**Background**

We supply arc welding robots to the builders of welding cells, who fit them beside their own fixtures and sell the complete cell. They need a six-axis arc welding robot that arrives with its wire feeding, torch and floor stand, so that they add only a control cabinet, a welding source and a fixture. We expect to sell 500 a year. It is a middle-priced product: cost matters, but a stopped cell costs the user more.

**Goals**

- Reach 1.8 m to the wrist centre.
- Carry 8 kg at the tool flange, with its centre of mass up to 80 mm ahead of the flange and 50 mm off its axis.
- Weld joints 0.6 to 1.6 m above the floor with the tool flange facing down, out to 1.4 m from the robot's centre.
- Turn at 170°/s or more on the three main axes and 340°/s on the wrist axes.
- Return to a point within ±0.1 mm.
- Bend the wrist 120° each way with the torch fitted.

**Constraints**

- MIG/MAG welding at 350 A and 60% duty, with 1.2 mm wire.
- Wire comes from an eight-sided drum (250 kg, 470 mm across flats, 945 mm high) or from 300 mm spools to EN ISO 544. The drum travels with the stand and ends within 1.15 m of the robot's centre.
- The wire is live; the robot's frame is earthed.
- Tool flange to ISO 9409-1-40-4-M6.
- 200 V three-phase drives in a separate cabinet, joined by one power and one signal cable.
- The arm, without stand and welding gear, must suit a 250 kg workshop crane.
- The stand is held by four M20 floor anchors.
- Indoor use at 0 to 40 °C, with spatter, fume and grinding dust.
- Safety to ISO 10218-1; no axis may sink when drive power is cut.

The designer's answer:

### What the reach and payload ask of each axis

The worst static case is the arm stretched out level. The payload's centre then lies 1.82 m from the shoulder. With estimated link masses, J2 holds (8 × 1.82 + 5 × 1.56 + 8 × 1.14 + 34 × 0.69 + 24 × 0.35) × 9.81 ≈ 620 N m. The 34 kg is the elbow with the wire feeder. The wrist's worst case is 8 × 9.81 × √(0.18² + 0.05²) = 14.7 N m, plus about 1 N m of its own weight.

| Axis | Static need, N m | Rated, N m | Motor × ratio × efficiency, N m |
|---|---|---|---|
| J1 swivel | none | 600 | 7.6 × 119 × 0.8 = 723 |
| J2 shoulder | 620 | 784 | 9.5 × 120 × 0.8 = 912 |
| J3 elbow | 170 | 400 | 4.8 × 120 × 0.8 = 461 |
| J4 roll | 16 | 44 | 0.8 × 80 × 0.7 = 45 |
| J5 bend | 16 | 17.6 | 0.32 × 80 × 0.7 = 17.9 |
| J6 twist | 4 | 10.4 | 0.32 × 50 × 0.65 = 10.4 |

J1 works against inertia only. The stretched arm has about 90 kg m², so its 1,300 N m peak reaches 195°/s in about 0.24 s, the motor's own inertia left out.

### How high the shoulder stands

With the tool flange facing down, the wrist centre is 0.5 m above the joint, so the highest joint puts it at 2.1 m. A 1,000 mm pedestal lifts the shoulder to 1,375 mm. The wrist then reaches 160 + √(1,642² − 725²) = 1,633 mm from the centre. A 600 mm pedestal would leave 1,356 mm, which is short of 1.4 m.

### Main choices

| Choice | Taken | Rejected, and why |
|---|---|---|
| Wire feeder | On the elbow; 1.6 m of torch hose | On the turret: saves 27 N m at J2 (4 kg × 0.69 m), but adds about 1.5 m of hose to push wire through |
| J5 and J6 motors | Crosswise in the wrist | Behind the elbow: saves about 11 N m at J2 (1.3 kg × 0.9 m), but needs nested shafts along the forearm |
| Torch hose | Outside the forearm | Through the wrist: a 28 mm hose would need hollow drives on J4 and J6, and the wrist centre free of gears |
| Main reducers | Cycloidal | Planetary: three arc minutes of play, common there, are 1.6 mm at 1.8 m |

The upper arm stands to one side of the elbow. Its inner face lies 109 mm from the arm's centre plane at mid-length and the elbow's collar reaches 70 mm, so the forearm can fold past.

### Carrying torque through aluminium joints

Fourteen M8 hold the upper arm to the J2 reducer. At 20 kN each they carry 14 × 20 × 0.15 × 0.103 = 4.3 kN m by friction, against a peak of 1.9 kN m.

J3 is harder, because its nine M10 sit on a 74 mm circle. At 38 kN each they hold 9 × 38 × 0.15 × 0.037 = 1.9 kN m, against a peak of 1.0 kN m. A bare head would press on the casting with 38,000 / 106 = 360 MPa. A 5 mm steel ring spreads this to about 98 MPa.

The roll shaft narrows to 40 mm so that the wrist's wires can wind round it. The J3 peak of 1,000 N m gives at most 160 MPa there, and a whole 5 mm fillet would raise this about 1.65 times, to some 260 MPa. The holes for the reducer's screws and the wires cut into that fillet, and the waist's other end has a sharp corner, so the true peak may be higher. Even 260 MPa is near the yield of untreated C45, so the shaft's fatigue life has to be worked out from the real load cycle before release; if it falls short, the shaft needs a stronger steel, as the holes leave no room for a larger fillet. The reducer locates the shaft, and a ball bearing near the forearm takes the side load.

### Turning the last axis through the wrist

J5 has a belt and a strain wave unit at one cheek of the fork. J6's belt runs on the other side, and a mitre gear pair at the wrist centre turns its drive forward. Bending the wrist therefore also turns J6's train, and the controller must correct for it.

### Pieces at 500 a year

| Pieces | Material | Process | What it asks of the shape |
|---|---|---|---|
| Base, turret | Cast iron | Sand casting, milling | Draft, machining stock; J2 does not lift their mass |
| Upper arm, elbow, forearm, fork, bend housing, wrist covers | A356, links in T6 | Sand casting, milling | Core openings, seats reachable by cutters |
| Pedestal and drum shelf | S235 | Saw, laser, bend, weld | Top faced after welding |
| Brackets, covers, trays | S235; 5052 for light covers | Laser, some folded | Plain bends |
| Shafts, pipe, cartridges, tool flange | C45 | Turning; running seats ground | Seats in few chuckings |
| Roll cap, torch bracket, clamps | 6061-T6 | Turning or milling | Access from few sides |
| Spool case and cover | ABS | Injection moulding | Draft, even 3 mm walls |
| Insulators | Phenolic laminate | Turning or milling | Flat or round |
| Tray lining | Polycarbonate sheet | Milling, folding warm | Plain bends |

Die casting would need a large tool for each link, and it suits their cored hollows badly. Iron links would weigh about 2.7 times as much at the same walls. The moulds for the spool case are slow to pay back at this volume; I accept that for an insulating case.

Motors, reducers, bearings, belts, feeder, torch, collision mount and seam sensor are bought.

### Holding the drum and keeping the wire live

The drum stands beside the pedestal on a 200 × 80 × 5 mm tube. Its 2,500 N acts 608 mm from the shelf's flange, which gives about 20 MPa.

Paint alone between drum and tray could let welding current pass into the earthed frame. The drum therefore stands in a folded lining of 2 mm polycarbonate, which is glued into the tray and rises 5 mm above its lips.

The feeder sits on a 3 mm laminate plate with bushed screws, and the torch on a laminate adaptor. The spool turns on a plastic hub, and an insulating nipple leads its wire through the steel guide.

### Cables that twist

The arm's harness rises through the centre of J1, with 512 mm free to twist. Outside conduits cross the shoulder and elbow. At 60% duty, 350 A heats like 350 × √0.6 = 271 A, so the torch hose holds three 16 mm² leads of 90 A each. They lie loose, to bear the twist of J4 and J6.

### Assembly and service

1. Build the J1 reducer, turret and base together, then add the J1 and J2 drives.
2. Add the upper arm, J3, the elbow and J4.
3. Wind the wrist's harness round the roll shaft, slide the forearm over it, and bolt on the bench-built wrist.
4. Draw in the arm's harness and close the covers.
5. Lift the arm by three M12 eyebolts onto two dowels in the pedestal.
6. Fit feeder, torch, spool carrier and outside cables, glue the lining into the drum tray, and set zero with gauge pins; J5's pin goes in behind a wrist cover.

Belts are reached behind the wrist covers and the encoder battery behind the rear plate. A spool slides out sideways once the side cover's knurled nut and the hub's retaining nut are off.

### Check against the brief

| Target | Verdict |
|---|---|
| Reach 1.8 m | Met: 160 + 690 + 952 = 1,802 mm |
| Payload 8 kg | To be tested: with estimated masses every axis holds the load at rest, but J5 keeps only 1.6 N m for hose drag; if the hose takes more, J5 needs a stronger motor |
| Joints 0.6–1.6 m high, 1.4 m out | Met: 1,633 mm at the highest; with the torch 200 mm farther ahead, still 160 + √(1,642² − 925²) = 1,517 mm |
| Speeds | Met: at least 195°/s for 170°/s asked, and 375°/s for 340°/s; the motors allow 4,500 × 6 / 120 = 225°/s and 6,000 × 6 / 80 = 450°/s |
| ±0.1 mm | To be tested |
| Wrist bend ±120° | Missed in part: the axis has ±140°, but beyond ±110° the torch handle meets the fork when J6 turns it inward, and its hose does so sooner. Before release, the torch bracket must hold the torch and the seam sensor farther ahead of the flange; how far has to be worked out with the hose on, and it costs some reach at the highest joints |
| 350 A at 60% | Conductors sized; how warm the hose runs is to be tested |
| Drum and spool | Met: the shelf ends 1,000 mm from the centre; both supplies fit |
| Live wire, earthed frame | Insulated at feeder, torch, spool and drum; to be tested |
| Tool flange, supply | Met: 40 mm bolt circle with four M6; 200 V motors, two sockets |
| 250 kg crane | To be tested by weighing: arm about 215 kg, complete robot about 392 kg, both estimated |
| Anchors | Four holes for M20; the floor fixing is to be tested |
| Indoor dust and spatter | Gaskets and seals fitted; to be tested, as is running at 0 to 40 °C |
| ISO 10218-1, no sinking | Brakes on all six motors and hard stops on J1 to J3; to be tested. The brakes' holding torque has yet to be specified: J2's must exceed 620 / 120 = 5.2 N m at the motor |
| Middle price | Not costed; castings and bought units must be priced before release |

The outside hose is the main trade-off. It is simple to replace, but its loops flex tightly at the ends of travel and are wear parts. How long they last is open until they have been cycled over the full travel; if they wear out too soon, they need wider loops. The arm can also reach its own shoulder, pedestal and drum, so the controller needs interference zones. The model doesn't yet have the one change due before release: its torch bracket still holds the torch and the seam sensor too close to the flange.

design.py (build123d, millimetres) builds the pieces and their assembly, and ends with product, the parts list, where each made piece names the folder of its shop programs. Its other words: bodies: what moves as one, the first standing still; joins: how the copies of a body hold; joints: a tree, each at 0 in the pose drawn; holds_by: the pair that keeps a setting, or hand, or load; couples: gears, screws, belts and cables; springs: their two ends; cables: drawn only; order: each copy with the way it comes from, and how far; show: about six seconds of the product at work; stands: false if it is held, hung or bolted down; mounted: what a wall, door or bench holds; carries: the load of its use; yearly: how many are made in a year; spec: the ratings, loads, sizes and flows of such a product; drives: what moves each axis; tools: tool points with their payload; harnesses: wires and cables with their ends, holds and runs, cut to length. Part 1 of 5:

FILE: design.py
"""Six-axis arc welding robot, 1.8 m reach and 8 kg payload, with wire feeder, torch, spool carrier and pedestal."""
import math
from bisect import bisect
from collections import namedtuple
from functools import cache
from itertools import accumulate

from build123d import *


# ======================================================================== axes and pose
PEDESTAL_HEIGHT = 1000  # floor to the robot's foot
SHOULDER_OUT, SHOULDER_UP = 160, 375
UPPER_ARM, ELBOW_UP, FOREARM_LENGTH, FLANGE_OUT = 690, 115, 945, 100
POSE = {"J1": 6, "J2": 31, "J3": 18, "J4": 8, "J5": 4, "J6": 30}  # from arm to the front, upper arm upright, forearm level
LIMITS = {"J1": (-170, 170), "J2": (-90, 165), "J3": (-190, 75), "J4": (-180, 180), "J5": (-140, 140), "J6": (-360, 360)}
FEEDER_AT, FEEDER_PITCH = (-84, 42, 246), 20
TORCH_AT, TORCH_LEAN = (-5, 131, 0), 11
SPOOL_AT = (15, 276, 372)

BASE = Pos(0, 0, PEDESTAL_HEIGHT)
TURRET = BASE * Rot(0, 0, POSE["J1"] - 90)
ARM = TURRET * Pos(SHOULDER_OUT, 0, SHOULDER_UP) * Rot(0, POSE["J2"] - 90, 0)
ELBOW = ARM * Pos(UPPER_ARM, 0, 0) * Rot(0, POSE["J3"] + 90, 0)
FOREARM = ELBOW * Pos(0, 0, ELBOW_UP) * Rot(POSE["J4"], 0, 0)
FORK = FOREARM * Pos(FOREARM_LENGTH, 0, 0)
BEND = FORK * Rot(0, POSE["J5"], 0)
TOOL = BEND * Pos(FLANGE_OUT, 0, 0) * Rot(POSE["J6"], 0, 0)
TORCH = Pos(TORCH_AT) * Rot(0, 0, -TORCH_LEAN)  # within TOOL
FEEDER = Pos(FEEDER_AT) * Rot(0, -FEEDER_PITCH, 0)  # within ELBOW

# ======================================================================== shop standards
PITCH = {3: 0.5, 4: 0.7, 5: 0.8, 6: 1, 8: 1.25, 10: 1.5, 12: 1.75, 16: 2, 32: 1.5, 50: 3}
TAP_DRILL = {3: 2.5, 4: 3.3, 5: 4.2, 6: 5, 8: 6.8, 10: 8.5, 12: 10.2, 16: 14, 32: 30.5}
CLEAR = {3: 3.4, 4: 4.5, 5: 5.5, 6: 6.6, 8: 9, 10: 11, 12: 13.5, 16: 18}
HEAD = {3: 5.5, 4: 7, 5: 8.5, 6: 10, 8: 13, 10: 16, 12: 18}
HEX_KEY = {3: 2.5, 4: 3, 5: 4, 6: 5, 8: 6, 10: 8, 12: 10}
SCREW_LENGTHS = (4, 5, 6, 8, 10, 12, 14, 16, 18, 20, 22, 25, 30, 35, 40, 45, 50, 55, 60, 65, 70, 130)
STOCK, DRAFT, LEAD_IN = 3, 1.5, 0.5
PILOT_PLAY, PRESS, LIGHT_PRESS, SLIP = 0.08, 0.02, 0.01, 0.02  # on the diameter: of a pilot, of tight seats of large and of small bearings, and of floating seats
WASHER = {6: (6.4, 12, 1.6), 8: (8.4, 16, 1.6)}
ZERO_PIN = 5  # a gauge pin drops through a pair of reamed holes when the axis stands at zero
TRUNK, UPPER_BUNDLE, ELBOW_BUNDLE, J4_BUNDLE, WRIST_BUNDLE, LAMP_BUNDLE = 17, 13, 10, 7, 9, 3  # the arm's harness, across its sleeve
GROMMETS = {"Guard": (TRUNK, 60, 16), "Outlet": (ELBOW_BUNDLE, 26, 10), "Shaft": (WRIST_BUNDLE, 16, 10), "Forearm": (WRIST_BUNDLE, 30, 8)}  # bore, hole and length
X, Y, Z = Vector(1, 0, 0), Vector(0, 1, 0), Vector(0, 0, 1)
ORIGIN = (0, 0, 0)
CUT = Mode.SUBTRACT


# ======================================================================== sketch and feature helpers
def at(point, out=Z, x=None):
    """A place at point whose z axis points along out."""
    return Location(Plane(point, x or (Y if abs(out.X) > 0.9 else X), out))


def side(y):
    """Sketch plane for (x, z) at y; it looks toward -y."""
    return Plane.XZ.offset(-y)


def rim(points):
    """Edges of a closed outline through (u, v) or (u, v, corner radius)."""
    corners = []
    for before, here, after in zip(points[-1:] + points[:-1], points, points[1:] + points[:1]):
        p = Vector(*here[:2])
        if len(here) == 2:
            corners.append([p])
            continue
        u, v = (Vector(*before[:2]) - p).normalized(), (Vector(*after[:2]) - p).normalized()
        half, r = math.acos(u.dot(v)) / 2, here[2]
        corners.append([p + u * (r / math.tan(half)), p + (u + v).normalized() * (r / math.sin(half) - r), p + v * (r / math.tan(half))])
    edges = []
    for corner, following in zip(corners, corners[1:] + corners[:1]):
        if len(corner) == 3:
            edges.append(Edge.make_three_point_arc(*corner))
        if (corner[-1] - following[0]).length > 1e-6:
            edges.append(Edge.make_line(corner[-1], following[0]))
    return edges


def outline(points, plane=Plane.XY):
    """A sketch through those points that faces the way of its plane."""
    points = list(points)
    if sum(a[0] * b[1] - a[1] * b[0] for a, b in zip(points, points[1:] + points[:1])) < 0:
        points.reverse()
    return plane * Face(Wire(rim(points)))


def oblong(u0, u1, v0, v1, radius=0):
    return [(u, v, radius) if radius else (u, v) for u, v in ((u0, v0), (u1, v0), (u1, v1), (u0, v1))]


def polygon(flats, count=6):
    r = flats / 2 / math.cos(math.pi / count)
    start = 0 if count == 6 else 0.5
    return [(r * math.cos(math.tau * (k + start) / count), r * math.sin(math.tau * (k + start) / count)) for k in range(count)]


def oval(back, back_radius, front_radius, plane=Plane.XY):
    """Two arcs, about (back, 0) and the origin, and their tangents."""
    s = (back_radius - front_radius) / -back
    c = math.sqrt(1 - s * s)
    a, b = [[(x + r * s, way * r * c) for way in (-1, 1)] for x, r in ((back, back_radius), (0, front_radius))]
    return plane * Face(Wire([Edge.make_line(a[0], b[0]), Edge.make_three_point_arc(b[0], (front_radius, 0), b[1]),
                              Edge.make_line(b[1], a[1]), Edge.make_three_point_arc(a[1], (back - back_radius, 0), a[0])]))


def turned(profile, place=Location()):
    """A profile of (radius, z) revolved about the z axis of place."""
    return place * Solid.revolve(outline(profile, Plane.XZ), 360, Axis.Z)


def rod(d, z0, z1, place=Location(), bore=0):
    return turned(oblong(bore / 2, d / 2, z0, z1), place)


def pad(d, z0, z1, place):
    """A cast boss that lies in the parting; its end is ridged for draft."""
    roof = outline([(-d, z0), (d, z0), (d, z1 - d / 80), (0, z1 + d / 80), (-d, z1 - d / 80)], Plane.YZ.offset(-d))
    return place * (rod(d, z0, z1 + d) & Solid.extrude(roof, X * 2 * d))


def cast_boss(d, height, place):
    """A boss along the pull that ends, with its stock, over place."""
    return turned([(0, -height), (d / 2 + 0.05 * (height + STOCK), -height), (d / 2, STOCK), (0, STOCK)], place)


def prism(points, z0, z1, place=Location()):
    return place * Solid.extrude(outline(points, Plane.XY.offset(z0)), Z * (z1 - z0))


def circle(centre, out, pcd, angles, start=0):
    """Points on a pitch circle: a count, or the angles themselves."""
    angles = [start + 360 * k / angles for k in range(angles)] if isinstance(angles, int) else angles
    return [(at(centre, out) * Rot(0, 0, a) * Pos(pcd / 2, 0, 0)).position for a in angles]


# A machined feature. Holes and bores start at their spots and go depth against out; a face lies at its spots, with depth of stock over it.
Cut = namedtuple("Cut", "kind size depth out spots through", defaults=(False,))


def drilled(d, depth, out, spots):
    return Cut("drill", d, depth, out, spots, True)


def tapped(m, depth, out, spots, through=False):
    return Cut("tap", m, depth, out, spots, through)


def reamed(d, depth, out, spots, through=False):
    return Cut("ream", d, depth, out, spots, through)


def sunk(d, depth, out, spots):
    return Cut("sink", d, depth, out, spots)


def bored(d, depth, out, *spots):
    return Cut("bore", d, depth, out, spots)


def faced(size, stock, out, *spots):
    """size: a diameter, or (length, width)."""
    return Cut("face", size, stock, out, spots)


def back_faced(out, spots):
    """Screw seats behind a flange, which a T-slot cutter reaches from the rim; spots: the cutter's centre."""
    return Cut("back", BACK_CUTTER[0], BACK_CUTTER[1], out, spots)


def spigot(outer, d, height, out, *spots):
    """A face out to the diameter outer, round a spigot of d that stays standing."""
    return Cut("spigot", (outer, d), height, out, spots)


def passing(cut, thickness):
    """Clearance holes, through a piece of that thickness, for the screws of a tapped feature."""
    return drilled(CLEAR[cut.size], thickness, cut.out, [Vector(p) + cut.out * thickness for p in cut.spots])


def seen_from(place, cut):
    """The same feature, for a piece that is drawn about place."""
    back = place.inverse()
    return cut._replace(out=(back * Pos(cut.out)).position - back.position, spots=[(back * Pos(p)).position for p in cut.spots])


def drill_of(cut):
    """Diameter and full depth of the drill that goes before a tap or reamer."""
    if cut.kind == "tap":
        return TAP_DRILL[cut.size], cut.depth + 3 * PITCH[cut.size]
    return cut.size - 0.2, cut.depth + 2


FACE_CORNER, DRILL_POINT = 10, 140
BACK_CUTTER, BACK_OFFSET = (36, 4), 11.5  # diameter and width, and how far its centre stays from the screw


def cutter(cut):
    size, deep = cut.size, cut.depth
    if cut.kind == "face":
        return prism(oblong(-size[0] / 2, size[0] / 2, -size[1] / 2, size[1] / 2, FACE_CORNER), 0, deep) if isinstance(size, tuple) else rod(size, 0, deep)
    if cut.kind == "spigot":
        return rod(size[0], 0, deep, bore=size[1])
    r = size / 2
    if cut.kind == "bore":
        return turned([(0, 0), (r + LEAD_IN, 0), (r, -LEAD_IN), (r, -deep), (0, -deep)])
    if cut.kind in ("sink", "back") or cut.through:
        return rod(size, -deep, 0)
    core, full = drill_of(cut)
    return turned([(0, 0), (r, 0), (r, -deep), (core / 2, -deep), (core / 2, -full), (0, -full - core / 2 / math.tan(math.radians(DRILL_POINT / 2)))])


def machine(*cuts):
    """Takes the features off the part that is being built."""
    for kinds in (("face", "spigot"), ("bore", "sink", "back"), ("drill", "tap", "ream")):
        if tools := [at(p, cut.out) * cutter(cut) for cut in cuts if cut.kind in kinds for p in cut.spots]:
            add(tools, mode=CUT)


Plate = namedtuple("Plate", "points thickness cuts plane", defaults=(Plane.XY,))
Strip = namedtuple("Strip", "path width thickness radius cuts")  # path: the middle of the sheet in (x, z)
Pan = namedtuple("Pan", "floor flanges thickness radius cuts")  # floor: anticlockwise; flanges: for an edge of the floor, an outline in (along it, height)


def flat_plate(plate):
    with BuildPart() as part:
        extrude(outline(plate.points, plate.plane), plate.thickness)
        machine(*plate.cuts)
    return part.part


def bent_strip(strip):
    path, half = [Vector(*p) for p in strip.path], strip.thickness / 2
    normals = [Z.cross((b - a).normalized()) for a, b in zip(path, path[1:])]
    faces = {1: [], -1: []}
    for p, m, n in zip(path, normals[:1] + normals, normals + normals[-1:]):
        turn = m.cross(n).Z
        for way, points in faces.items():
            q = p + (m + n) * (way * half / (1 + m.dot(n)))
            points.append((q.X, q.Y) if abs(turn) < 1e-9 else (q.X, q.Y, strip.radius + strip.thickness * (turn * way < 0)))
    with BuildPart() as part:
        extrude(outline(faces[1] + faces[-1][::-1], side(strip.width / 2)), strip.width)
        machine(*strip.cuts)
    return part.part


def pan_edge(pan, k):
    """The upright plane on an edge of the floor, looking outward, and the edge's length."""
    start, end = (Vector(*pan.floor[n % len(pan.floor)][:2]) for n in (k, k + 1))
    return Plane(start, end - start, (end - start).cross(Z)), (end - start).length


def folded_pan(pan):
    root = pan.thickness + pan.radius
    with BuildPart() as part:
        extrude(outline(pan.floor), pan.thickness)
        for k, points in pan.flanges.items():
            plane, length = pan_edge(pan, k)
            revolve(outline(oblong(0, length, 0, pan.thickness), plane), Axis(plane.origin + Z * root, -plane.x_dir), 90)
            extrude(outline([(0, root), *points, (length, root)], plane.offset(pan.radius)), pan.thickness)
        machine(*pan.cuts)
    return part.part


def cast_section(x, y0, y1, high, power):
    """The outline across x of a link that is parted at z = 0. power: 2 is an ellipse, 6 nearly square."""
    y, half, edges = (y0 + y1) / 2, (y1 - y0) / 2, []
    lean = high * math.tan(math.radians(DRAFT))
    turns = [k * math.pi / 400 for k in range(401)]
    rise = [math.sin(t) ** (2 / power) if 0 < k < 400 else 0 for k, t in enumerate(turns)]
    for top in (high, -high):
        fine = [Vector(x, y + (half - lean * r) * math.copysign(abs(math.cos(t)) ** (2 / power), math.cos(t)), top * r) for t, r in zip(turns, rise)]
        run = [0, *accumulate((b - a).length for a, b in zip(fine, fine[1:]))]
        spots = [(bisect(run, s := run[-1] * k / 12) - 1, s) for k in range(1, 12)]
        points = [fine[0], *(fine[i] + (fine[i + 1] - fine[i]) * ((s - run[i]) / (run[i + 1] - run[i])) for i, s in spots), fine[-1]]
        ways = [Vector(0, -lean, way * top).normalized() * (run[-1] / 12) for way in (1, -1)]
        edges.append(Edge.make_spline(points, ways, parameters=list(range(13)), scale=False))
    return Wire(edges)


def sculpted(rows, count=24):
    """A smooth solid through rows of (x, y0, y1, half height, power), lofted at even steps on curves that never overshoot."""
    rates = [[(v - u) / (b[0] - a[0]) for u, v in zip(a, b)] for a, b in zip(rows, rows[1:])]
    slopes = [rates[0], *([2 * p * q / (p + q) if p * q > 0 else 0 for p, q in zip(a, b)] for a, b in zip(rates, rates[1:])), rates[-1]]
    sections = []
    for i in range(count):
        x = rows[0][0] + i * (rows[-1][0] - rows[0][0]) / (count - 1)
        k = min(bisect([r[0] for r in rows], x), len(rows) - 1) - 1
        h = rows[k + 1][0] - rows[k][0]
        t = (x - rows[k][0]) / h
        sections.append(cast_section(*((1 + 2 * t) * (1 - t) ** 2 * a + t * (1 - t) ** 2 * h * p + t * t * (3 - 2 * t) * b + t * t * (t - 1) * h * q
                                       for a, b, p, q in zip(rows[k], rows[k + 1], slopes[k], slopes[k + 1]))))
    return Solid.make_loft(sections)


# ======================================================================== standard parts
@cache
def make_screw(m, length):
    with BuildPart() as part:
        add(turned([(0, -length), (0.4 * m, -length), (m / 2, 0.1 * m - length), (m / 2, 0), (HEAD[m] / 2, 0), (HEAD[m] / 2, 0.9 * m), (0.45 * HEAD[m], m), (0, m)]))
        add(prism(polygon(HEX_KEY[m]), 0.45 * m, m), mode=CUT)
    return part.part


@cache
def make_set_screw(m, length):
    with BuildPart() as part:
        add(turned([(0, -length), (0.38 * m, -length), (m / 2, 0.12 * m - length), (m / 2, 0), (0, 0)]))
        add(prism(polygon(m / 2), -0.4 * length, 0), mode=CUT)
    return part.part


def make_foot_bolt():
    with BuildPart() as part:
        extrude(outline(polygon(24)), 10)
        add(rod(16, -65, 0))
    return part.part


def make_nut(m, flats, height):
    with BuildPart() as part:
        extrude(outline(polygon(flats)), height)
        Hole(m / 2)
    return part.part


def make_lock_nut(m, flats, hexagon, height):
    with BuildPart() as part:
        add([make_nut(m, flats, hexagon), turned([(m / 2, hexagon), (0.47 * flats, hexagon), (0.4 * flats, height), (m / 2, height)])])
    return part.part


def make_knurled_nut():
    return turned_piece([(4, 0), (8, 0), (8, 10.4), (16, 10.4), (16, 18.4), (4, 18.4)])


@cache
def make_ring(bore, outer, width):
    """Washers, dowels, spacers and bearing rings."""
    with BuildPart() as part:
        add(rod(outer, 0, width, bore=bore))
    return part.part


@cache
def make_bearing_ring(bore, outer, width, inner):
    split, rib = (bore + 0.35 * (outer - bore)) / 2 + (0 if inner else 0.03), 0.1 * (outer - bore)
    near, far = (0.3 * width, 0.7 * width) if inner else (0.3 * width - 0.03, 0.7 * width + 0.03)
    seat = bore / 2 if inner else outer / 2
    with BuildPart() as part:
        add(turned([(seat, 0), (split, 0), (split, near), (split + rib, near), (split + rib, far), (split, far), (split, width), (seat, width)]))
    return part.part


@cache
def make_lip_seal(bore, outer, width):
    r, big = bore / 2, outer / 2
    with BuildPart() as part:
        add(turned([(big, 0), (big, width), (r + 1.5, width), (r, 2), (r + 1, 1), (r + 2.5, 1), (r + 3, width - 2), (big - 2, width - 2), (big - 2, 0)]))
    return part.part


O_CORD, O_GROOVE = 2, (2.8, 1.5)


@cache
def make_o_ring(bore):
    with BuildPart() as part:
        Torus((bore + O_CORD) / 2, O_CORD / 2)
    return part.part


def o_groove(bore, z):
    return rod(bore + 2 * O_GROOVE[0], z - O_GROOVE[1], z, bore=bore)


CLIP_BAND, CLIP_TAB, CLIP_REACH = 1.5, 3, 7


@cache
def make_clip(d):
    """Lined P-clip for an M5 screw; the cable runs along x."""
    eye = at((0, d / 2 + CLIP_REACH, d / 2 + CLIP_BAND + 0.5), X)
    with BuildPart() as part:
        extrude(outline(oblong(-6, 6, -6, d / 2 + CLIP_REACH, 2)), CLIP_TAB)
        add(rod(d + 2 * CLIP_BAND, -6.5, 6.5, eye))
        add([rod(d, -7, 7, eye), rod(CLEAR[5], 0, CLIP_TAB)], mode=CUT)
    return part.part


@cache
def make_grommet(bore, hole, length):
    stem = hole / 2 + 0.3
    with BuildPart() as part:
        add(turned([(bore / 2, -length), (stem - 1, -length), (stem, 1 - length), (stem, 0), (hole / 2 + 2, 0), (hole / 2 + 2, 3, 1), (bore / 2, 3)]))
    return part.part


# The hard stops of J1 to J3: a steel pin, pressed deep into the casting and sleeved with urethane, which a cast lug meets close to its root
STOP_PIN, STOP_SEAT, STOP_HEIGHT, STOP_FIT = 24, 40, 18, 0.03
STOP_SHANK = (STOP_PIN + STOP_FIT) / 2
BUFFER_BORE = 23.3  # the urethane cap is stretched 3 % over the pin
STOP_PROFILE = [(0, -STOP_SEAT), (11, -STOP_SEAT), (STOP_SHANK, 2 - STOP_SEAT), (STOP_SHANK, STOP_HEIGHT - 3), (11, STOP_HEIGHT - 2), (0, STOP_HEIGHT - 2)]
STOP_CUTS = [tapped(8, 10, Z, [(0, 0, STOP_HEIGHT - 2)])]  # draws it out after a crash


def make_stop_pin():
    return turned_piece(STOP_PROFILE, STOP_CUTS)


@cache
def make_buffer(d):
    return turned_piece([(BUFFER_BORE / 2, 0), (d / 2, 0), (d / 2, STOP_HEIGHT, 2), (0, STOP_HEIGHT), (0, STOP_HEIGHT - 2), (BUFFER_BORE / 2, STOP_HEIGHT - 2)])


KEY, KEY_LENGTH, KEY_FLOOR = 2, 8, 2.8  # parallel key to DIN 6885 A in a shaft of 8


def key_place(z):
    return at((KEY_FLOOR, 0, z), X, Z)


@cache
def make_key():
    with BuildPart() as part:
        with BuildSketch():
            SlotOverall(KEY_LENGTH, KEY)
        extrude(amount=KEY)
    return part.part


def keyway(z0, z1):
    """In a hub with a bore of 8."""
    return prism(oblong(0, KEY_FLOOR + KEY + 0.2, -KEY / 2, KEY / 2), z0, z1)


# ======================================================================== servo motors: flange face at z = 0, shaft along +z, sockets toward +x
Servo = namedtuple("Servo", "frame flange pilot pcd screw stator brake encoder shaft reach")
J1_SERVO = Servo(130, 12, 110, 145, 8, 98, 36, 44, 22, 55)
J2_SERVO = Servo(130, 12, 110, 145, 8, 100, 36, 44, 22, 55)
J3_SERVO = Servo(130, 12, 110, 145, 8, 68, 36, 44, 22, 55)
J4_SERVO = Servo(60, 7, 50, 70, 4, 56, 30, 22, 14, 30)
WRIST_SERVO = Servo(40, 6, 30, 46, 4, 50, 24, 18, 8, 18)  # ordered with a short keyed shaft
SOCKET_OUT, SERVO_FLUTES = 14, (-13, 13)


def servo_screws(s, centre, out, depth, through=False):
    return tapped(s.screw, depth, out, circle(centre, out, s.pcd, 4, 45), through)


def draw_thread(s):
    return tapped(*((6, 17) if s.shaft > 20 else (5, 14)), Z, [(0, 0, s.reach)])


def servo_sockets(s):
    """Mouth and way out of the power and the encoder socket."""
    length = s.stator + s.brake + s.encoder
    if s is WRIST_SERVO:
        return [((0, y, -length), -Z) for y in (7, -7)]
    return [((s.frame / 2 + SOCKET_OUT, 0, -s.stator - s.brake / 2), X), ((0.38 * s.frame + SOCKET_OUT, 0, s.encoder / 2 - length), X)]


def servo_section(s, diagonal):
    h, c = s.frame / 2, diagonal * math.sqrt(2) - s.frame / 2
    return [(h, -c), (h, c), (c, h), (-c, h), (-h, c), (-h, -c), (-c, -h), (c, -h)]


def servo_waist(s):
    return servo_section(s, (s.pcd - HEAD[s.screw]) / 2 - 1)


def key_of(s, z0, z1):
    """The parallel key on the shaft."""
    half = 4 if s.shaft > 20 else 2.5
    return prism(oblong(0, s.shaft / 2 + 0.75 * half, -half, half), z0, z1)


def servo_flutes(s):
    """Two grooves along each bevel of a large motor's body, which leave three ribs."""
    bevel = (s.pcd - HEAD[s.screw]) / 2 - 1
    return [prism(oblong(bevel - 3, bevel + 6, y - 7, y + 7, 2.5), -s.stator - s.brake, -s.flange, Rot(0, 0, a)) for a in range(45, 360, 90) for y in SERVO_FLUTES]


@cache
def make_servo_stator(s):
    wall = s.flange
    with BuildPart() as part:
        extrude(outline(servo_section(s, (s.pcd + HEAD[s.screw]) / 2 + 0.5)), -s.flange)
        extrude(outline(servo_waist(s)), -s.stator)
        add(rod(s.pilot - PILOT_PLAY, 0, s.flange / 2))
        add([rod(0.56 * s.frame, wall - s.stator, -wall), rod(s.shaft + 0.06, -s.stator, wall)], mode=CUT)
        machine(drilled(CLEAR[s.screw], s.flange, Z, circle(ORIGIN, Z, s.pcd, 4, 45)))
        if s.frame > 100:
            add([o_groove(s.pilot + 4, 0), *servo_flutes(s)], mode=CUT)
    return part.part


@cache
def make_servo_brake(s):
    back = -s.stator - s.brake
    with BuildPart() as part:
        add(prism(servo_waist(s), back, -s.stator))
        add([rod(0.66 * s.frame, -s.stator - 6, -s.stator), rod(s.shaft + 0.06, back, 0)], mode=CUT)
        if s is not WRIST_SERVO:
            add(rod(14 + s.frame / 13, -SOCKET_OUT - 2, 0, at(*servo_sockets(s)[0])))
        if s.frame > 100:
            add(servo_flutes(s), mode=CUT)
    return part.part


@cache
def make_servo_encoder(s):
    front, r = -s.stator - s.brake, max(0.38 * s.frame, 18)
    with BuildPart() as part:
        add(turned([(0, front), (r, front), (r, front - s.encoder, s.frame / 13), (0, front - s.encoder)]))
        if s is not WRIST_SERVO:
            add(rod(11 + s.frame / 13, -SOCKET_OUT - 3, 0, at(*servo_sockets(s)[1])))
        add(rod(1.6 * r, front - 0.6 * s.encoder, front), mode=CUT)
    return part.part


@cache
def make_servo_rotor(s):
    """Shaft with magnet drum, brake disc and code disc"""
    back = -s.stator - s.brake
    with BuildPart() as part:
        add(rod(s.shaft, back - 6, s.reach))
        add(rod(0.54 * s.frame, s.flange + 0.1 - s.stator, -s.flange - 0.1))
        add([rod(0.62 * s.frame, -s.stator - 5, -s.stator - 1), rod(0.45 * s.frame, back - 6, back - 4)])
        if s is WRIST_SERVO:
            add(key_place(s.reach - PULLEY_WIDTH / 2) * make_key())
        else:
            add(key_of(s, 0.45 * s.reach, s.reach - 2))
            machine(draw_thread(s))
    return part.part


# ======================================================================== cycloidal reducers: carrier face at z = 0, spur stage on top
Cyclo = namedtuple("Cyclo", "carrier length bore body pilot flange case_z flange_z pcd screw angles bolt_pcd bolt bolt_step seal cranks sun")
J1_CYCLO = Cyclo(176, 62, 72, 200, 200, 250, (8, 58), (32, 52), 230, 10, range(0, 360, 30), 136, 12, 20, 96, 140, 100)
J2_CYCLO = Cyclo(148, 58, 38, 176, 168, 222, (6, 51), (32, 46), 206, 8, [(k + 0.5) * 360 / 14 for k in range(14)], 120, 10, 17, 136, 84, 21)
J3_CYCLO = Cyclo(108, 50, 24, 128, 120, 159, (5, 43), (22, 36), 144, 6, range(15, 360, 30), 74, 10, 28, 96, 64, 16)
CARRIER_PLATE, THROW, SPUR_WIDTH, DRAW_SEAT = 15, 1.3, 7, 75
CENTRE_GEAR_Z, J1_PINION, J1_FIRST_STAGE = (74, 88), 28, 7
GEAR_BEARING = (70, 90, 10)  # one under the centre gear, in the carrier, and one over it, in the turret
LOBES = 40
SPUR_STAGE = {name: (c.cranks - c.sun) / c.sun for name, c in (("J1", J1_CYCLO), ("J2", J2_CYCLO), ("J3", J3_CYCLO))}
# The J1 motor rides round the centre gear with the turret, which adds one turn: 119, 120 and 120 to 1
RATIO = {"J1": J1_FIRST_STAGE * (SPUR_STAGE["J1"] * LOBES + 1), "J2": SPUR_STAGE["J2"] * LOBES, "J3": SPUR_STAGE["J3"] * LOBES, "J4": 80, "J5": 80, "J6": 50}
J2_ZERO_X, J3_ZERO_X = -96, 74  # where the zero pin passes the case's flange, along the upper arm


def bolt_circle(c, centre, out):
    """Three bolts between each two cranks."""
    return circle(centre, out, c.bolt_pcd, [a + k * c.bolt_step for a in (30, 150, 270) for k in (-1, 0, 1)])


def case_holes(c):
    spots = circle((0, 0, c.flange_z[1]), Z, c.pcd, c.angles)
    thick = c.flange_z[1] - c.flange_z[0]
    return tapped(c.screw, thick, Z, spots, True) if c is J2_CYCLO else drilled(CLEAR[c.screw], thick, Z, spots)


def carrier_holes(c):
    return tapped(c.bolt, 2 * c.bolt, -Z, bolt_circle(c, ORIGIN, Z))


def crank_places(c):
    return [Pos(p) for p in circle(ORIGIN, Z, c.cranks, 3, 90)]


def post_places(c):
    return [Pos(p) for p in bolt_circle(c, ORIGIN, Z)]


def main_bearings(c, play=0):
    return [rod(c.carrier + 8, z - play, z + 5 + play, bore=c.carrier - 8 - 2 * play) for z in (CARRIER_PLATE - 5.5, c.length - CARRIER_PLATE + 0.5)]


def crank_profile(c, play=0):
    r = c.bolt / 2 + 2 + play
    return [(0, 3 - play), (r + 2, 3 - play), (r + 2, 9 + play), (r, 9 + play), (r, c.length + 2), (0, c.length + 2)]


def disc_width(c):
    return c.length / 2 - CARRIER_PLATE


def make_cyclo_case(c):
    (z0, z1), (f0, f1), inner, pilot = c.case_z, c.flange_z, c.carrier / 2 + 0.5, (c.pilot - PILOT_PLAY) / 2
    with BuildPart() as part:
        add(turned([(inner, z0), (c.body / 2, z0), (c.body / 2, f0), (c.flange / 2, f0, 1), (c.flange / 2, f1, 1), (pilot, f1), (pilot, z1),
                    (inner + 2, z1), (inner + 2, c.length + 0.5), (inner, c.length + 0.5)]))
        add([*main_bearings(c), o_groove(c.pilot + 4, f1)], mode=CUT)
        machine(case_holes(c))
        if c is not J1_CYCLO:
            machine(drilled(ZERO_PIN + 1, f1 - f0, Z, [(J2_ZERO_X if c is J2_CYCLO else J3_ZERO_X, 0, f1)]))
        if c is J3_CYCLO:
            machine(sunk(11, 6.5, -Z, circle((0, 0, f0), Z, c.pcd, c.angles)))
    return part.part


def make_cyclo_carrier(c):
    with BuildPart() as part:
        add([rod(c.carrier - PILOT_PLAY, z, z + CARRIER_PLATE, bore=c.bore) for z in (0, c.length - CARRIER_PLATE)])
        add([rod(c.bolt + 8, 1, c.length - 1, p) for p in post_places(c)])
        add([o_groove(c.seal, O_GROOVE[1]), *main_bearings(c, 0.03), *(turned(crank_profile(c, 0.03), p) for p in crank_places(c))], mode=CUT)
        if c is J2_CYCLO:
            top = bolt_circle(c, (0, 0, c.length), Z)
            machine(drilled(CLEAR[c.bolt], c.length, Z, top), sunk(17, 11, Z, top))
        else:
            machine(carrier_holes(c))
        if c is J1_CYCLO:
            floor = c.length - GEAR_BEARING[2]
            add([rod(GEAR_BEARING[1] + SLIP, floor, c.length), rod(84, floor - 1, floor)], mode=CUT)
    return part.part


def make_cyclo_disc(c):
    """The second disc is the first turned over, so that its throw lies opposite."""
    half = disc_width(c) / 2 - 0.3
    with BuildPart() as part:
        add(rod(c.carrier - 2 * THROW - 1, -half, half, Pos(THROW, 0, 0), bore=c.bore + 4))
        add([rod(c.bolt + 12, -half, half, p) for p in post_places(c)] + [rod(c.bolt + 4.06, -half, half, p) for p in crank_places(c)], mode=CUT)
    return part.part


def make_cyclo_crank(c):
    with BuildPart() as part:
        add(turned(crank_profile(c)))
        add(rod(c.cranks - c.sun - 0.6, c.length + 1, c.length + 1 + SPUR_WIDTH))
    return part.part


def make_centre_gear():
    c, (z0, z1) = J1_CYCLO, CENTRE_GEAR_Z
    hub, wheel, width = (GEAR_BEARING[0] + LIGHT_PRESS) / 2, math.hypot(*J1_MOTOR_AT[:2]) - J1_PINION / 2 - 0.3, GEAR_BEARING[2]
    low, high = c.length, GEAR_ROOM_TOP - J1_SEAT_Z
    with BuildPart() as part:
        add(turned([(30, low - width), (hub, low - width), (hub, low), (38, low), (38, low + 1), (c.sun / 2, low + 1), (c.sun / 2, z0), (wheel, z0), (wheel, z1),
                    (38, z1), (38, high), (hub, high), (hub, high + width), (30, high + width)]))
    return part.part


def draw_seat(s):
    """Where the head of the input gear's draw bolt bears; the slim gear of J3 has it on its end."""
    return 170 if s is J3_SERVO else DRAW_SEAT


def make_input_gear(s, d, reach):
    with BuildPart() as part:
        add(turned([(s.shaft / 2, 14), (17, 14), (17, 60), (d / 2, 66), (d / 2, reach), (3.3, reach), (3.3, s.reach), (s.shaft / 2, s.reach)]))
        add([key_of(s, 14, s.reach), rod(11, draw_seat(s), reach + 1)], mode=CUT)
    return part.part


# ======================================================================== strain wave units: flange from z = 0, output on top
Wave = namedtuple("Wave", "flange thick body length output face pcd screw angles bolt_pcd bolt bolts")
J4_WAVE = Wave(107, 12, 86, 36, 64, 39, 96, 5, range(0, 360, 60), 52, 6, (0, 50, 130, 180, 230, 310))
J5_WAVE = Wave(79, 5, 62, 28, 50, 32, 71, 3, range(15, 360, 30), 24, 5, range(0, 360, 60))
J6_WAVE = Wave(80, 16, 62, 26, 50, 28, 80, 5, (55, 125, 235, 305), 37, 4, (75, 105, 165, 195, 255, 285))
J4_DRAW_SEAT, J6_DRAW_SEAT, J6_PILOT = 14, 16, 52
NOSE_HIGH, NOSE_CORNERS, J6_SINK = 44, (10, 28), 5.5  # the flange of J6 is four-sided, and makes the collar of the bend housing


def wave_threads(w):
    return tapped(w.bolt, 1.75 * w.bolt, Z, circle((0, 0, w.face), Z, w.bolt_pcd, w.bolts), True)


def cup_of(w):
    """Bore and floor of the flexspline."""
    return w.output - 4, w.face - 1.75 * w.bolt


def make_wave_case(w):
    """Circular spline, and outer ring of the crossed roller bearing."""
    r = w.output / 2 + 0.03
    with BuildPart() as part:
        add(turned([(r - 6, 0), (w.body / 2 - 0.02, 0), (w.body / 2 - 0.02, w.length, 1), (r, w.length), (r, 2), (r - 6, 2)]))
        if w is J6_WAVE:
            extrude(outline((u, v, NOSE_CORNERS[v < 0]) for u, v in oblong(-w.flange / 2, w.flange / 2, -NOSE_HIGH, NOSE_HIGH)), w.thick)
            add(rod(J6_PILOT - 0.04, -4, 0))
            add([rod(2 * r, 2, w.length), rod(2 * r - 12, -4, 2)], mode=CUT)
            machine(sunk(10, J6_SINK, Z, circle((0, 0, w.thick), Z, w.pcd, w.angles)))
        else:
            add(turned([(r, 0), (w.flange / 2, 0), (w.flange / 2, w.thick, 0.5), (r, w.thick)]))
        add(rod(w.output + 6.06, w.length - 8.03, w.length - 2.97), mode=CUT)
        if w is J5_WAVE:
            add(rod(w.output, 0, 2, bore=8.06))
        machine(drilled(CLEAR[w.screw], w.thick, -Z, circle(ORIGIN, Z, w.pcd, w.angles)))
    return part.part


def make_wave_output(w):
    """Flexspline, output flange, and inner ring of the crossed roller bearing."""
    bore, floor = cup_of(w)
    with BuildPart() as part:
        add([rod(w.output - 0.04, 3, w.face, bore=11), rod(w.output + 6, w.length - 8, w.length - 3, bore=11)])
        add(rod(bore, 0, floor), mode=CUT)
        machine(wave_threads(w))
    return part.part


def make_wave_generator(w):
    with BuildPart() as part:
        add(rod(cup_of(w)[0] - 0.1, 2.1, 11))
        if w is J4_WAVE:
            seat = J4_MOTOR_X + J4_SERVO.reach - J4_WAVE_X
            add(rod(26, -12, J4_DRAW_SEAT))
            add([rod(J4_SERVO.shaft, -12, seat), rod(CLEAR[5], 0, J4_DRAW_SEAT), key_of(J4_SERVO, -12, seat)], mode=CUT)
        elif w is J5_WAVE:
            add([rod(8, -J5_WAVE_Y - PULLEY_Y - PULLEY_WIDTH, 3), rod(14, -2, -0.1)])
            add(key_place(-J5_WAVE_Y - PULLEY_Y - PULLEY_WIDTH / 2) * make_key())
        else:
            add(rod(16, 0, J6_DRAW_SEAT))
            add([rod(8, 0, BEVEL_SHAFT[1] - NOSE_X), keyway(0, BEVEL_SHAFT[1] - NOSE_X), rod(CLEAR[3], 0, J6_DRAW_SEAT)], mode=CUT)
    return part.part


# ======================================================================== pedestal and drum shelf, in the product's frame
COLUMN, COLUMN_WALL, PLATE = 230, 10, 20
TOP_THICK = PLATE - 1  # faced after welding
FOOT, FOOT_HOLES, FOOT_THICK = 330, 290, 18
FLOOR_PLATE, ANCHORS = 500, 420
SHELF_TOP, SHELF_WIDTH, SHELF_DEPTH, SHELF_WALL, SHELF_END, SHELF_FLANGE = 725, 200, 80, 5, -1000, 12
DRUM_X, DRUM_FLATS, DRUM_HEIGHT = -735, 470, 945
DRUM_PAN, PAN_THICK, PAN_BEND, PAN_LIP, PAN_MITRE, PAN_RELIEF = 492, 5, 6, 44, 30, 3


def corners(square, z):
    return [(x * square / 2, y * square / 2, z) for x in (-1, 1) for y in (-1, 1)]


FOOT_DOWEL, FOOT_DOWEL_LENGTH, FOOT_DOWELS = 10, 24, [(x * 112, x * 148, 0) for x in (-1, 1)]
FOOT_DOWEL_SEATS = reamed(FOOT_DOWEL, FOOT_DOWEL_LENGTH / 2, Z, FOOT_DOWELS)  # blind, so the arm cannot push its dowels through as it is set down
SHELF_THREADS = tapped(10, COLUMN_WALL, -X, [(-COLUMN / 2, y, SHELF_TOP - SHELF_DEPTH / 2 + z) for y in (-75, -25, 25, 75) for z in (-64, 64)], True)
COLUMN_CUTS = [SHELF_THREADS]
TOP_PLATE = Plate(oblong(-FOOT / 2, FOOT / 2, -FOOT / 2, FOOT / 2, 15), TOP_THICK,
                  [drilled(CLEAR[16], TOP_THICK, Z, corners(FOOT_HOLES, 0)), drilled(120, TOP_THICK, Z, [ORIGIN]), FOOT_DOWEL_SEATS], Plane.XY.offset(-TOP_THICK))
SOLE_PLATE = Plate(oblong(-FLOOR_PLATE / 2, FLOOR_PLATE / 2, -FLOOR_PLATE / 2, FLOOR_PLATE / 2, 25), PLATE, [drilled(22, PLATE, Z, corners(ANCHORS, PLATE))])
GUSSET = Plate([(0, 0), (120, 0), (120, 20), (20, 200), (0, 200)], 10, [], side(5))
SHELF_PLATE = Plate(oblong(-110, 110, SHELF_TOP - SHELF_DEPTH - 45, SHELF_TOP + 45, 6), SHELF_FLANGE, [passing(SHELF_THREADS, SHELF_FLANGE)],
                    Plane.YZ.offset(-COLUMN / 2 - SHELF_FLANGE))
PAN_FLOOR = DRUM_PAN / 2 - PAN_THICK - PAN_BEND
PAN_SIDE = 2 * (PAN_FLOOR - PAN_RELIEF)
DRUM_TRAY = Pan([tuple(Vector(PAN_FLOOR, end * PAN_SIDE / 2).rotate(Axis.Z, turn))[:2] for turn in range(0, 360, 90) for end in (-1, 1)],
                dict.fromkeys((0, 4, 2, 6), [(0, PAN_LIP - PAN_MITRE), (PAN_MITRE, PAN_LIP, 6), (PAN_SIDE - PAN_MITRE, PAN_LIP, 6), (PAN_SIDE, PAN_LIP - PAN_MITRE)]), PAN_THICK, PAN_BEND, [])
TRAY_LINING = DRUM_TRAY._replace(thickness=2, radius=3)  # keeps the live wire's drum off the earthed tray; it has 1 mm of play at each lip and stands higher
TRAY_TAB = Plate([(-102, 0), (-102, -120, 14), (102, -120, 14), (102, 0)], PAN_THICK, [], side(-SHELF_WIDTH / 2))  # one on each side of the beam


def box_tube(wide, deep, wall, plane, length):
    with BuildPart() as part:
        with BuildSketch(plane):
            RectangleRounded(wide, deep, 2 * wall)
            RectangleRounded(wide - 2 * wall, deep - 2 * wall, wall, mode=CUT)
        extrude(amount=length)
    return part.part


def make_pedestal_column():
    with BuildPart() as part:
        add(box_tube(COLUMN, COLUMN, COLUMN_WALL, Plane.XY.offset(PLATE), PEDESTAL_HEIGHT - PLATE - TOP_THICK))
        machine(*COLUMN_CUTS)
    return part.part


def make_pedestal_top():
    return flat_plate(TOP_PLATE)


def make_pedestal_sole():
    return flat_plate(SOLE_PLATE)


def make_pedestal_gusset():
    return flat_plate(GUSSET)


def make_shelf_flange():
    return flat_plate(SHELF_PLATE)


def make_shelf_beam():
    return box_tube(SHELF_WIDTH, SHELF_DEPTH, SHELF_WALL, Plane(at((SHELF_END, 0, SHELF_TOP - SHELF_DEPTH / 2), X)), -COLUMN / 2 - SHELF_FLANGE - SHELF_END)


def make_drum_tray():
    return folded_pan(DRUM_TRAY)


def make_tray_lining():
    return folded_pan(TRAY_LINING)


def make_tray_tab():
    return flat_plate(TRAY_TAB)


def make_wire_drum():
    with BuildPart() as part:
        extrude(outline(polygon(DRUM_FLATS, 8)), DRUM_HEIGHT - 140)
        extrude(outline(polygon(DRUM_FLATS + 24, 8), Plane.XY.offset(DRUM_HEIGHT - 140)), 140)
        add(Pos(0, 0, DRUM_HEIGHT) * make_conduit_coupling())
    return part.part


COUPLING_LENGTH = 42


def make_conduit_coupling():
    """Brass quick coupling of the wire conduit, on an M12 stud."""
    with BuildPart() as part:
        add(turned([(1.5, -12), (6, -12), (6, 0), (7, 0), (7, 16), (12, 16), (12, COUPLING_LENGTH, 2), (1.5, COUPLING_LENGTH)]))
        extrude(outline(polygon(17)), 7)
        Hole(1.5)
    return part.part


# ======================================================================== base, in BASE
DRUM_RADIUS, DRUM_TOP, DECK = 153, 162, (56, 92)
J1_SEAT_Z = 88
BOX_HALF, BOX_BACK, BOX_TOP = 124, 318, 146
FOOT_RELIEF, FOOT_PAD = 5, 68
PIPE, PIPE_BORE, PIPE_TOP, PIPE_FLANGE = 55, 47, 222, 6
LID_HOLE, BACK_HOLE = oblong(-96, 96, 222, 296, 10), oblong(-100, 100, 22, 128, 8)
GASKET, GASKET_SET = 1, 0.8  # as cut, and squeezed
J1_STOP_RADIUS, J1_ZERO = 184, (62, 172)
EYE_SEAT = 32  # three M12 eyebolts lift the arm: two on the connector box and one on the shoulder
BASE_EYES = tapped(12, 24, Z, [(x, 186, BOX_TOP) for x in (-104, 104)])
BOTTOM_COVER, BOTTOM_SEAT = 262, 8  # shuts the cable room
BOTTOM_THREADS = tapped(4, 8, -Z, circle((0, 0, BOTTOM_SEAT), Z, 250, 6))
DRAIN_WAY, DRAIN_Z, DRAIN_WELL = X.rotate(Axis.Z, -20), 78, 35  # lets the old grease out from under the J1 reducer
J1_DRAIN = tapped(10, 14, DRAIN_WAY, [DRAIN_WAY * DRUM_RADIUS + Z * DRAIN_Z])
DRAIN_CUTS = [J1_DRAIN, drilled(TAP_DRILL[10], DRUM_RADIUS - DRAIN_WELL - 2.5, DRAIN_WAY, J1_DRAIN.spots)]
LID_THREADS = tapped(5, 10, Z, [(x, y, BOX_TOP) for x in (-110, 110) for y in (212, 305)])
BACK_THREADS = tapped(5, 10, Y, [(x, BOX_BACK, z) for x in (-111, 111) for z in (24, 72, 120)])
PIPE_THREADS = tapped(5, 10, -Z, circle((0, 0, DECK[0]), Z, 72, 3, 30))
BASE_CLIP = tapped(5, 10, -Z, [(TRUNK / 2 + CLIP_REACH, 98, 44)])
BASE_EARTH = tapped(5, 6.5, Z, [(84, 236, 18)])  # on the floor of the connector box
J1_STOP = bored(STOP_PIN, STOP_SEAT, Z, (0, J1_STOP_RADIUS, BOX_TOP))
BASE_FIXING = drilled(CLEAR[6], FOOT_THICK + 2 - FOOT_RELIEF, -Z, [(x, y, FOOT_RELIEF) for x in (-152, 152) for y in (-80, 80)])  # hold it on the mill
FOOT_DOWEL_HOLE = reamed(FOOT_DOWEL, FOOT_DOWEL_LENGTH - FOOT_DOWEL_SEATS.depth + 1, -Z, FOOT_DOWELS[:1])
FOOT_SLOT, FOOT_SLOT_LENGTH = Plane(FOOT_DOWELS[1], FOOT_DOWELS[0], Z), 14  # one dowel places the foot; the other clocks it, in a slot that points at the first
BASE_CUTS = [
    faced((FOOT + 30, FOOT_PAD + 12), STOCK, -Z, *((0, y * (FOOT - FOOT_PAD) / 2, 0) for y in (-1, 1))),
    faced(BOTTOM_COVER + 2, BOTTOM_SEAT - FOOT_RELIEF, -Z, (0, 0, BOTTOM_SEAT)), faced(166, STOCK, -Z, (0, 0, DECK[0])), faced(24, STOCK, -Z, *BASE_CLIP.spots),
    bored(PIPE, 34, -Z, (0, 0, DECK[0])),
    drilled(CLEAR[16], 22, -Z, corners(FOOT_HOLES, 0)),
    drilled(CLEAR[12], 36, -Z, bolt_circle(J1_CYCLO, (0, 0, DECK[0]), Z)),
    FOOT_DOWEL_HOLE, PIPE_THREADS, BASE_CLIP, BOTTOM_THREADS,
    faced(2 * DRUM_RADIUS + 8, STOCK, Z, (0, 0, DRUM_TOP)), faced((2 * BOX_HALF + 24, 174), STOCK, Z, (0, 249, BOX_TOP)),
    bored(J1_CYCLO.carrier, DECK[1] - J1_SEAT_Z, Z, (0, 0, DECK[1])), sunk(10, J1_SEAT_Z - DRAIN_Z + 5, Z, [DRAIN_WAY * DRAIN_WELL + Z * J1_SEAT_Z]),
    sunk(32, 2, Z, corners(FOOT_HOLES, FOOT_THICK + 2)), LID_THREADS, J1_STOP, BASE_EYES, reamed(ZERO_PIN, 10, Z, [(*J1_ZERO, BOX_TOP)]),
    faced((2 * BOX_HALF + 30, 180), 6, Y, (0, BOX_BACK, 75)), BACK_THREADS]


@cache
def base_skin():
    parting, half = Plane.XY.offset(FOOT_RELIEF), FOOT / 2
    with BuildPart() as part:
        extrude(outline(oblong(-half, half, -half, half, 15), parting), FOOT_THICK + 2 - FOOT_RELIEF, taper=2)
        for x, y, z in corners(FOOT - FOOT_PAD, FOOT_RELIEF):
            extrude(outline(oblong(-FOOT_PAD / 2, FOOT_PAD / 2, -FOOT_PAD / 2, FOOT_PAD / 2, 15), Plane(at((x, y, z), -Z))), FOOT_RELIEF + STOCK, taper=2)
        add(turned([(0, 10), (DRUM_RADIUS + 8, 10), (DRUM_RADIUS + 8, FOOT_THICK + 1), (DRUM_RADIUS + 1, FOOT_THICK + 3, 5), (DRUM_RADIUS - 2, DRUM_TOP + STOCK, 3), (0, DRUM_TOP + STOCK)]))
        extrude(outline(oblong(-BOX_HALF, BOX_HALF, 40, BOX_BACK + 5, 6), parting), BOX_TOP + STOCK - FOOT_RELIEF, taper=1.2)
    return part.part


@cache
def base_rooms():
    """Over the deck, the reducer's room; under it, the cable room, which runs on into the connector box"""
    with BuildPart() as upper:
        add(turned([(0, DECK[1]), (140, DECK[1], 6), (142, DRUM_TOP + STOCK), (0, DRUM_TOP + STOCK)]))
    with BuildPart() as lower:
        add(turned([(0, FOOT_RELIEF), (118, FOOT_RELIEF), (116, DECK[0] - STOCK, 8), (0, DECK[0] - STOCK)]))
        add(rod(PIPE - 2 * STOCK, 40, DECK[1]))
        extrude(outline(oblong(-104, 104, 18, 126, 8), side(304)), 304 - 208)
        extrude(outline(oblong(-104, 104, 18, 100, 8), side(208)), 208 - 160)
        extrude(outline(oblong(-32, 32, 18, 52, 8), side(170)), 70)
        add(cast_boss(18, 12, at(BASE_CLIP.spots[0], -Z)), mode=CUT)
        extrude(outline(LID_HOLE, Plane.XY.offset(120)), BOX_TOP + STOCK - 120)
        extrude(outline(BACK_HOLE, side(BOX_BACK + 6)), 30)
    return upper.part, lower.part


def make_base():
    with BuildPart() as part:
        add(base_skin())
        for room in base_rooms():
            add(room, mode=CUT)
        machine(*BASE_CUTS, BASE_FIXING, BASE_EARTH, *DRAIN_CUTS)
        with BuildSketch(FOOT_SLOT):
            SlotOverall(FOOT_SLOT_LENGTH, FOOT_DOWEL)
        extrude(amount=FOOT_DOWEL_HOLE.depth, mode=CUT)
    return part.part


BOTTOM_PLATE = Plate(None, 2, [passing(BOTTOM_THREADS, 2)], Plane.XY.offset(BOTTOM_SEAT - 2))


def round_plate(plate, d):
    with BuildPart() as part:
        with BuildSketch(plate.plane):
            Circle(d / 2)
        extrude(amount=plate.thickness)
        machine(*plate.cuts)
    return part.part


def make_bottom_cover():
    return round_plate(BOTTOM_PLATE, BOTTOM_COVER)


PIPE_TRACK = PIPE / 2 - 0.02
PIPE_PROFILE = [(PIPE_BORE / 2 + 2, -PIPE_FLANGE), (42, -PIPE_FLANGE), (42, 0), (PIPE_TRACK, 0), (PIPE_TRACK, PIPE_TOP - DECK[0] - 2), (PIPE / 2 - 1, PIPE_TOP - DECK[0]),
                (PIPE_BORE / 2 + 2, PIPE_TOP - DECK[0]), (PIPE_BORE / 2, PIPE_TOP - DECK[0] - 2), (PIPE_BORE / 2, 2 - PIPE_FLANGE)]
PIPE_RING, PIPE_GROOVE = 52, (12, 12 + O_GROOVE[0])  # seals the grease of J1 from the cable room
PIPE_CUTS = [drilled(CLEAR[5], PIPE_FLANGE, -Z, circle((0, 0, -PIPE_FLANGE), Z, 72, 3, 30))]


def turned_piece(profile, cuts=()):
    with BuildPart() as part:
        revolve(outline(profile, Plane.XZ), Axis.Z)
        machine(*cuts)
    return part.part

def make_centre_pipe():
    with BuildPart() as part:
        add(turned_piece(PIPE_PROFILE, PIPE_CUTS))
        add(rod(PIPE, *PIPE_GROOVE, bore=PIPE_RING), mode=CUT)
    return part.part


# The plate at the back: bulkhead housings of sizes 16 B and 10 B, with room between them for the levers of their hoods, the encoder board and its battery
PANEL_THICK, PANEL_IN = 5, BOX_BACK + GASKET_SET
PANEL_OUT = PANEL_IN + PANEL_THICK
SOCKETS, SOCKET_SCREWS = [(-46, PANEL_OUT, 108), (-46, PANEL_OUT, 42)], (103, 83)
BOARD_SIZE, BOARD_THICK, BOARD_AT, BOARD_GAP = (88, 66), 1.6, (51, 88), 6
BOARD_HOLES = [(x * 39, y * 28) for x in (-1, 1) for y in (-1, 1)]
BOARD = at((BOARD_AT[0], PANEL_IN - BOARD_GAP, BOARD_AT[1]), -Y)
BATTERY = at((55, PANEL_IN, 39), -Y)
SOCKET_THREADS = tapped(4, PANEL_THICK, Y, [(x + u, y, z + v) for (x, y, z), span in zip(SOCKETS, SOCKET_SCREWS) for u in (-span / 2, span / 2) for v in (-16, 16)], True)
BOARD_THREADS = tapped(3, PANEL_THICK, -Y, [(BOARD_AT[0] + u, PANEL_IN, BOARD_AT[1] + v) for u, v in BOARD_HOLES], True)
BATTERY_THREADS = tapped(3, PANEL_THICK, -Y, [(BATTERY * Pos(u, 0, 0)).position for u in (-34, 34)], True)
EARTH_THREAD = tapped(5, PANEL_THICK, -Y, [(2, PANEL_IN, 44)], True)
PANEL_RIM, LID_RIM = oblong(-119, 119, 14, 138, 6), oblong(-119, 119, 203, 314, 6)
PANEL = Plate(PANEL_RIM, PANEL_THICK, [passing(BACK_THREADS, GASKET_SET + PANEL_THICK), SOCKET_THREADS, BOARD_THREADS, BATTERY_THREADS, EARTH_THREAD], side(PANEL_OUT))
PANEL_GASKET = Plate(PANEL_RIM, GASKET, [passing(BACK_THREADS, GASKET)], side(BOX_BACK + GASKET))
LID = Plate(LID_RIM, 3, [passing(LID_THREADS, GASKET_SET + 3)], Plane.XY.offset(BOX_TOP + GASKET_SET))
LID_GASKET = Plate(LID_RIM, GASKET, [passing(LID_THREADS, GASKET)], Plane.XY.offset(BOX_TOP))


def socket_mouth(span, play=0):
    """span: of the housing's screws."""
    half = span / 2 - 9.5 + play
    return oblong(-half, half, -17 - play, 17 + play, 2)


def make_connector_plate():
    with BuildPart() as part:
        add(flat_plate(PANEL))
        add([prism(socket_mouth(span, 1), -PANEL_THICK, 0, at(p, Y)) for p, span in zip(SOCKETS, SOCKET_SCREWS)], mode=CUT)
    return part.part


def make_connector_gasket():
    with BuildPart() as part:
        add(flat_plate(PANEL_GASKET))
        extrude(outline(BACK_HOLE, PANEL_GASKET.plane), GASKET, mode=CUT)
    return part.part


def make_base_lid():
    return flat_plate(LID)


def make_lid_gasket():
    with BuildPart() as part:
        add(flat_plate(LID_GASKET))
        extrude(outline(LID_HOLE, LID_GASKET.plane), GASKET, mode=CUT)
    return part.part


def make_socket_housing(span):
    with BuildPart() as part:
        extrude(outline(oblong(-span / 2 - 5, span / 2 + 5, -21.5, 21.5, 4)), 4)
        extrude(outline(oblong(5 - span / 2, span / 2 - 5, -21, 21, 4)), 28)
        add([rod(6, -23.5, 23.5, at((x * (span / 2 - 19.5), 0, 16), Y)) for x in (-1, 1)])
        extrude(outline(socket_mouth(span)), 28, mode=CUT)
        with GridLocations(span, 32, 2, 2):
            Hole(CLEAR[4] / 2)
    return part.part


def make_socket_insert(span, *modules):
    """modules: for each, its middle, its columns and rows of contacts, their pitch each way, and their diameter."""
    with BuildPart() as part:
        add(prism(socket_mouth(span), -6, 24))
        for x, counts, pitches, d in modules:
            with Locations((x, 0, 24)), GridLocations(*pitches, *counts):
                Hole(d / 2, 10)
    return part.part


def make_encoder_board():
    with BuildPart() as part:
        with BuildSketch():
            Rectangle(*BOARD_SIZE)
            with Locations(*BOARD_HOLES):
                Circle(1.6, mode=CUT)
        extrude(amount=BOARD_THICK)
    return part.part


def make_battery_pack():
    with BuildPart() as part:
        extrude(outline(oblong(-39, 39, -9, 9, 3)), 3)
        extrude(outline(oblong(-29, 29, -9, 9, 3)), 20)
        with GridLocations(68, 0, 2, 1):
            Hole(CLEAR[3] / 2)
    return part.part


# ======================================================================== turret, in TURRET
DISC_Z, DISC_TOP, DISC_FACE, SKIRT = 167, 196, 194, 272
SKIRT_Z = J1_SEAT_Z + J1_CYCLO.flange_z[1]
GEAR_ROOM_TOP, PINION_FLOOR, PIPE_SEAL_Z, NECK_TOP = 180, 186, 191, 204
J1_LUG, J1_LUG_Z = oblong(J1_STOP_RADIUS - 20, J1_STOP_RADIUS + 18, -13, 13, 3), BOX_TOP + 6
ZERO_EAR = oblong(-182, -128, 30, 72, 9)
J1_MOTOR_AT = (-109, -25, 263)
SEAT_BLOCK = oblong(-179, -12, -107, 45, 14)
BOSS, BOSS_Y, J2_SEAT_Y, J2_MOTOR_Y = 204, -76, -46, -18
FRONT_LIP = [(0, -102), (168, -102, 3), (168, -85, 3), (208, -85, 10), (208, 94, 14), (70, 134, 20), (0, 134)]  # its step is the forward stop of J2
UPRIGHT = [(48, DISC_TOP - 6), (205, DISC_TOP - 6), (208, 215, 60), (257, 350), (160, 400), (60, 375)]
FRONT_RIB = [(-30, 0), (92, 0), (90, 60, 60), (45, 138, 50), (-30, 138)]  # across, and up its slope
RIB_WINDOW = [(-19, 14, 6), (50, 14, 6), (8, 92, 12), (-19, 52, 10)]
RIB_FOOT, RIB_LEAN, RIB_THICK = (202, 0, 190), 17, 14
RIB_PLANE = Plane(Pos(RIB_FOOT) * Rot(0, RIB_LEAN, 0) * at(ORIGIN, X))
TERMINAL_Y = -103


def shoulder(y):
    return (SHOULDER_OUT, y, SHOULDER_UP)


J1_CASE_THREADS = tapped(10, 20, -Z, circle((0, 0, SKIRT_Z), Z, J1_CYCLO.pcd, J1_CYCLO.angles))
J1_MOTOR_THREADS = servo_screws(J1_SERVO, J1_MOTOR_AT, Z, 16)
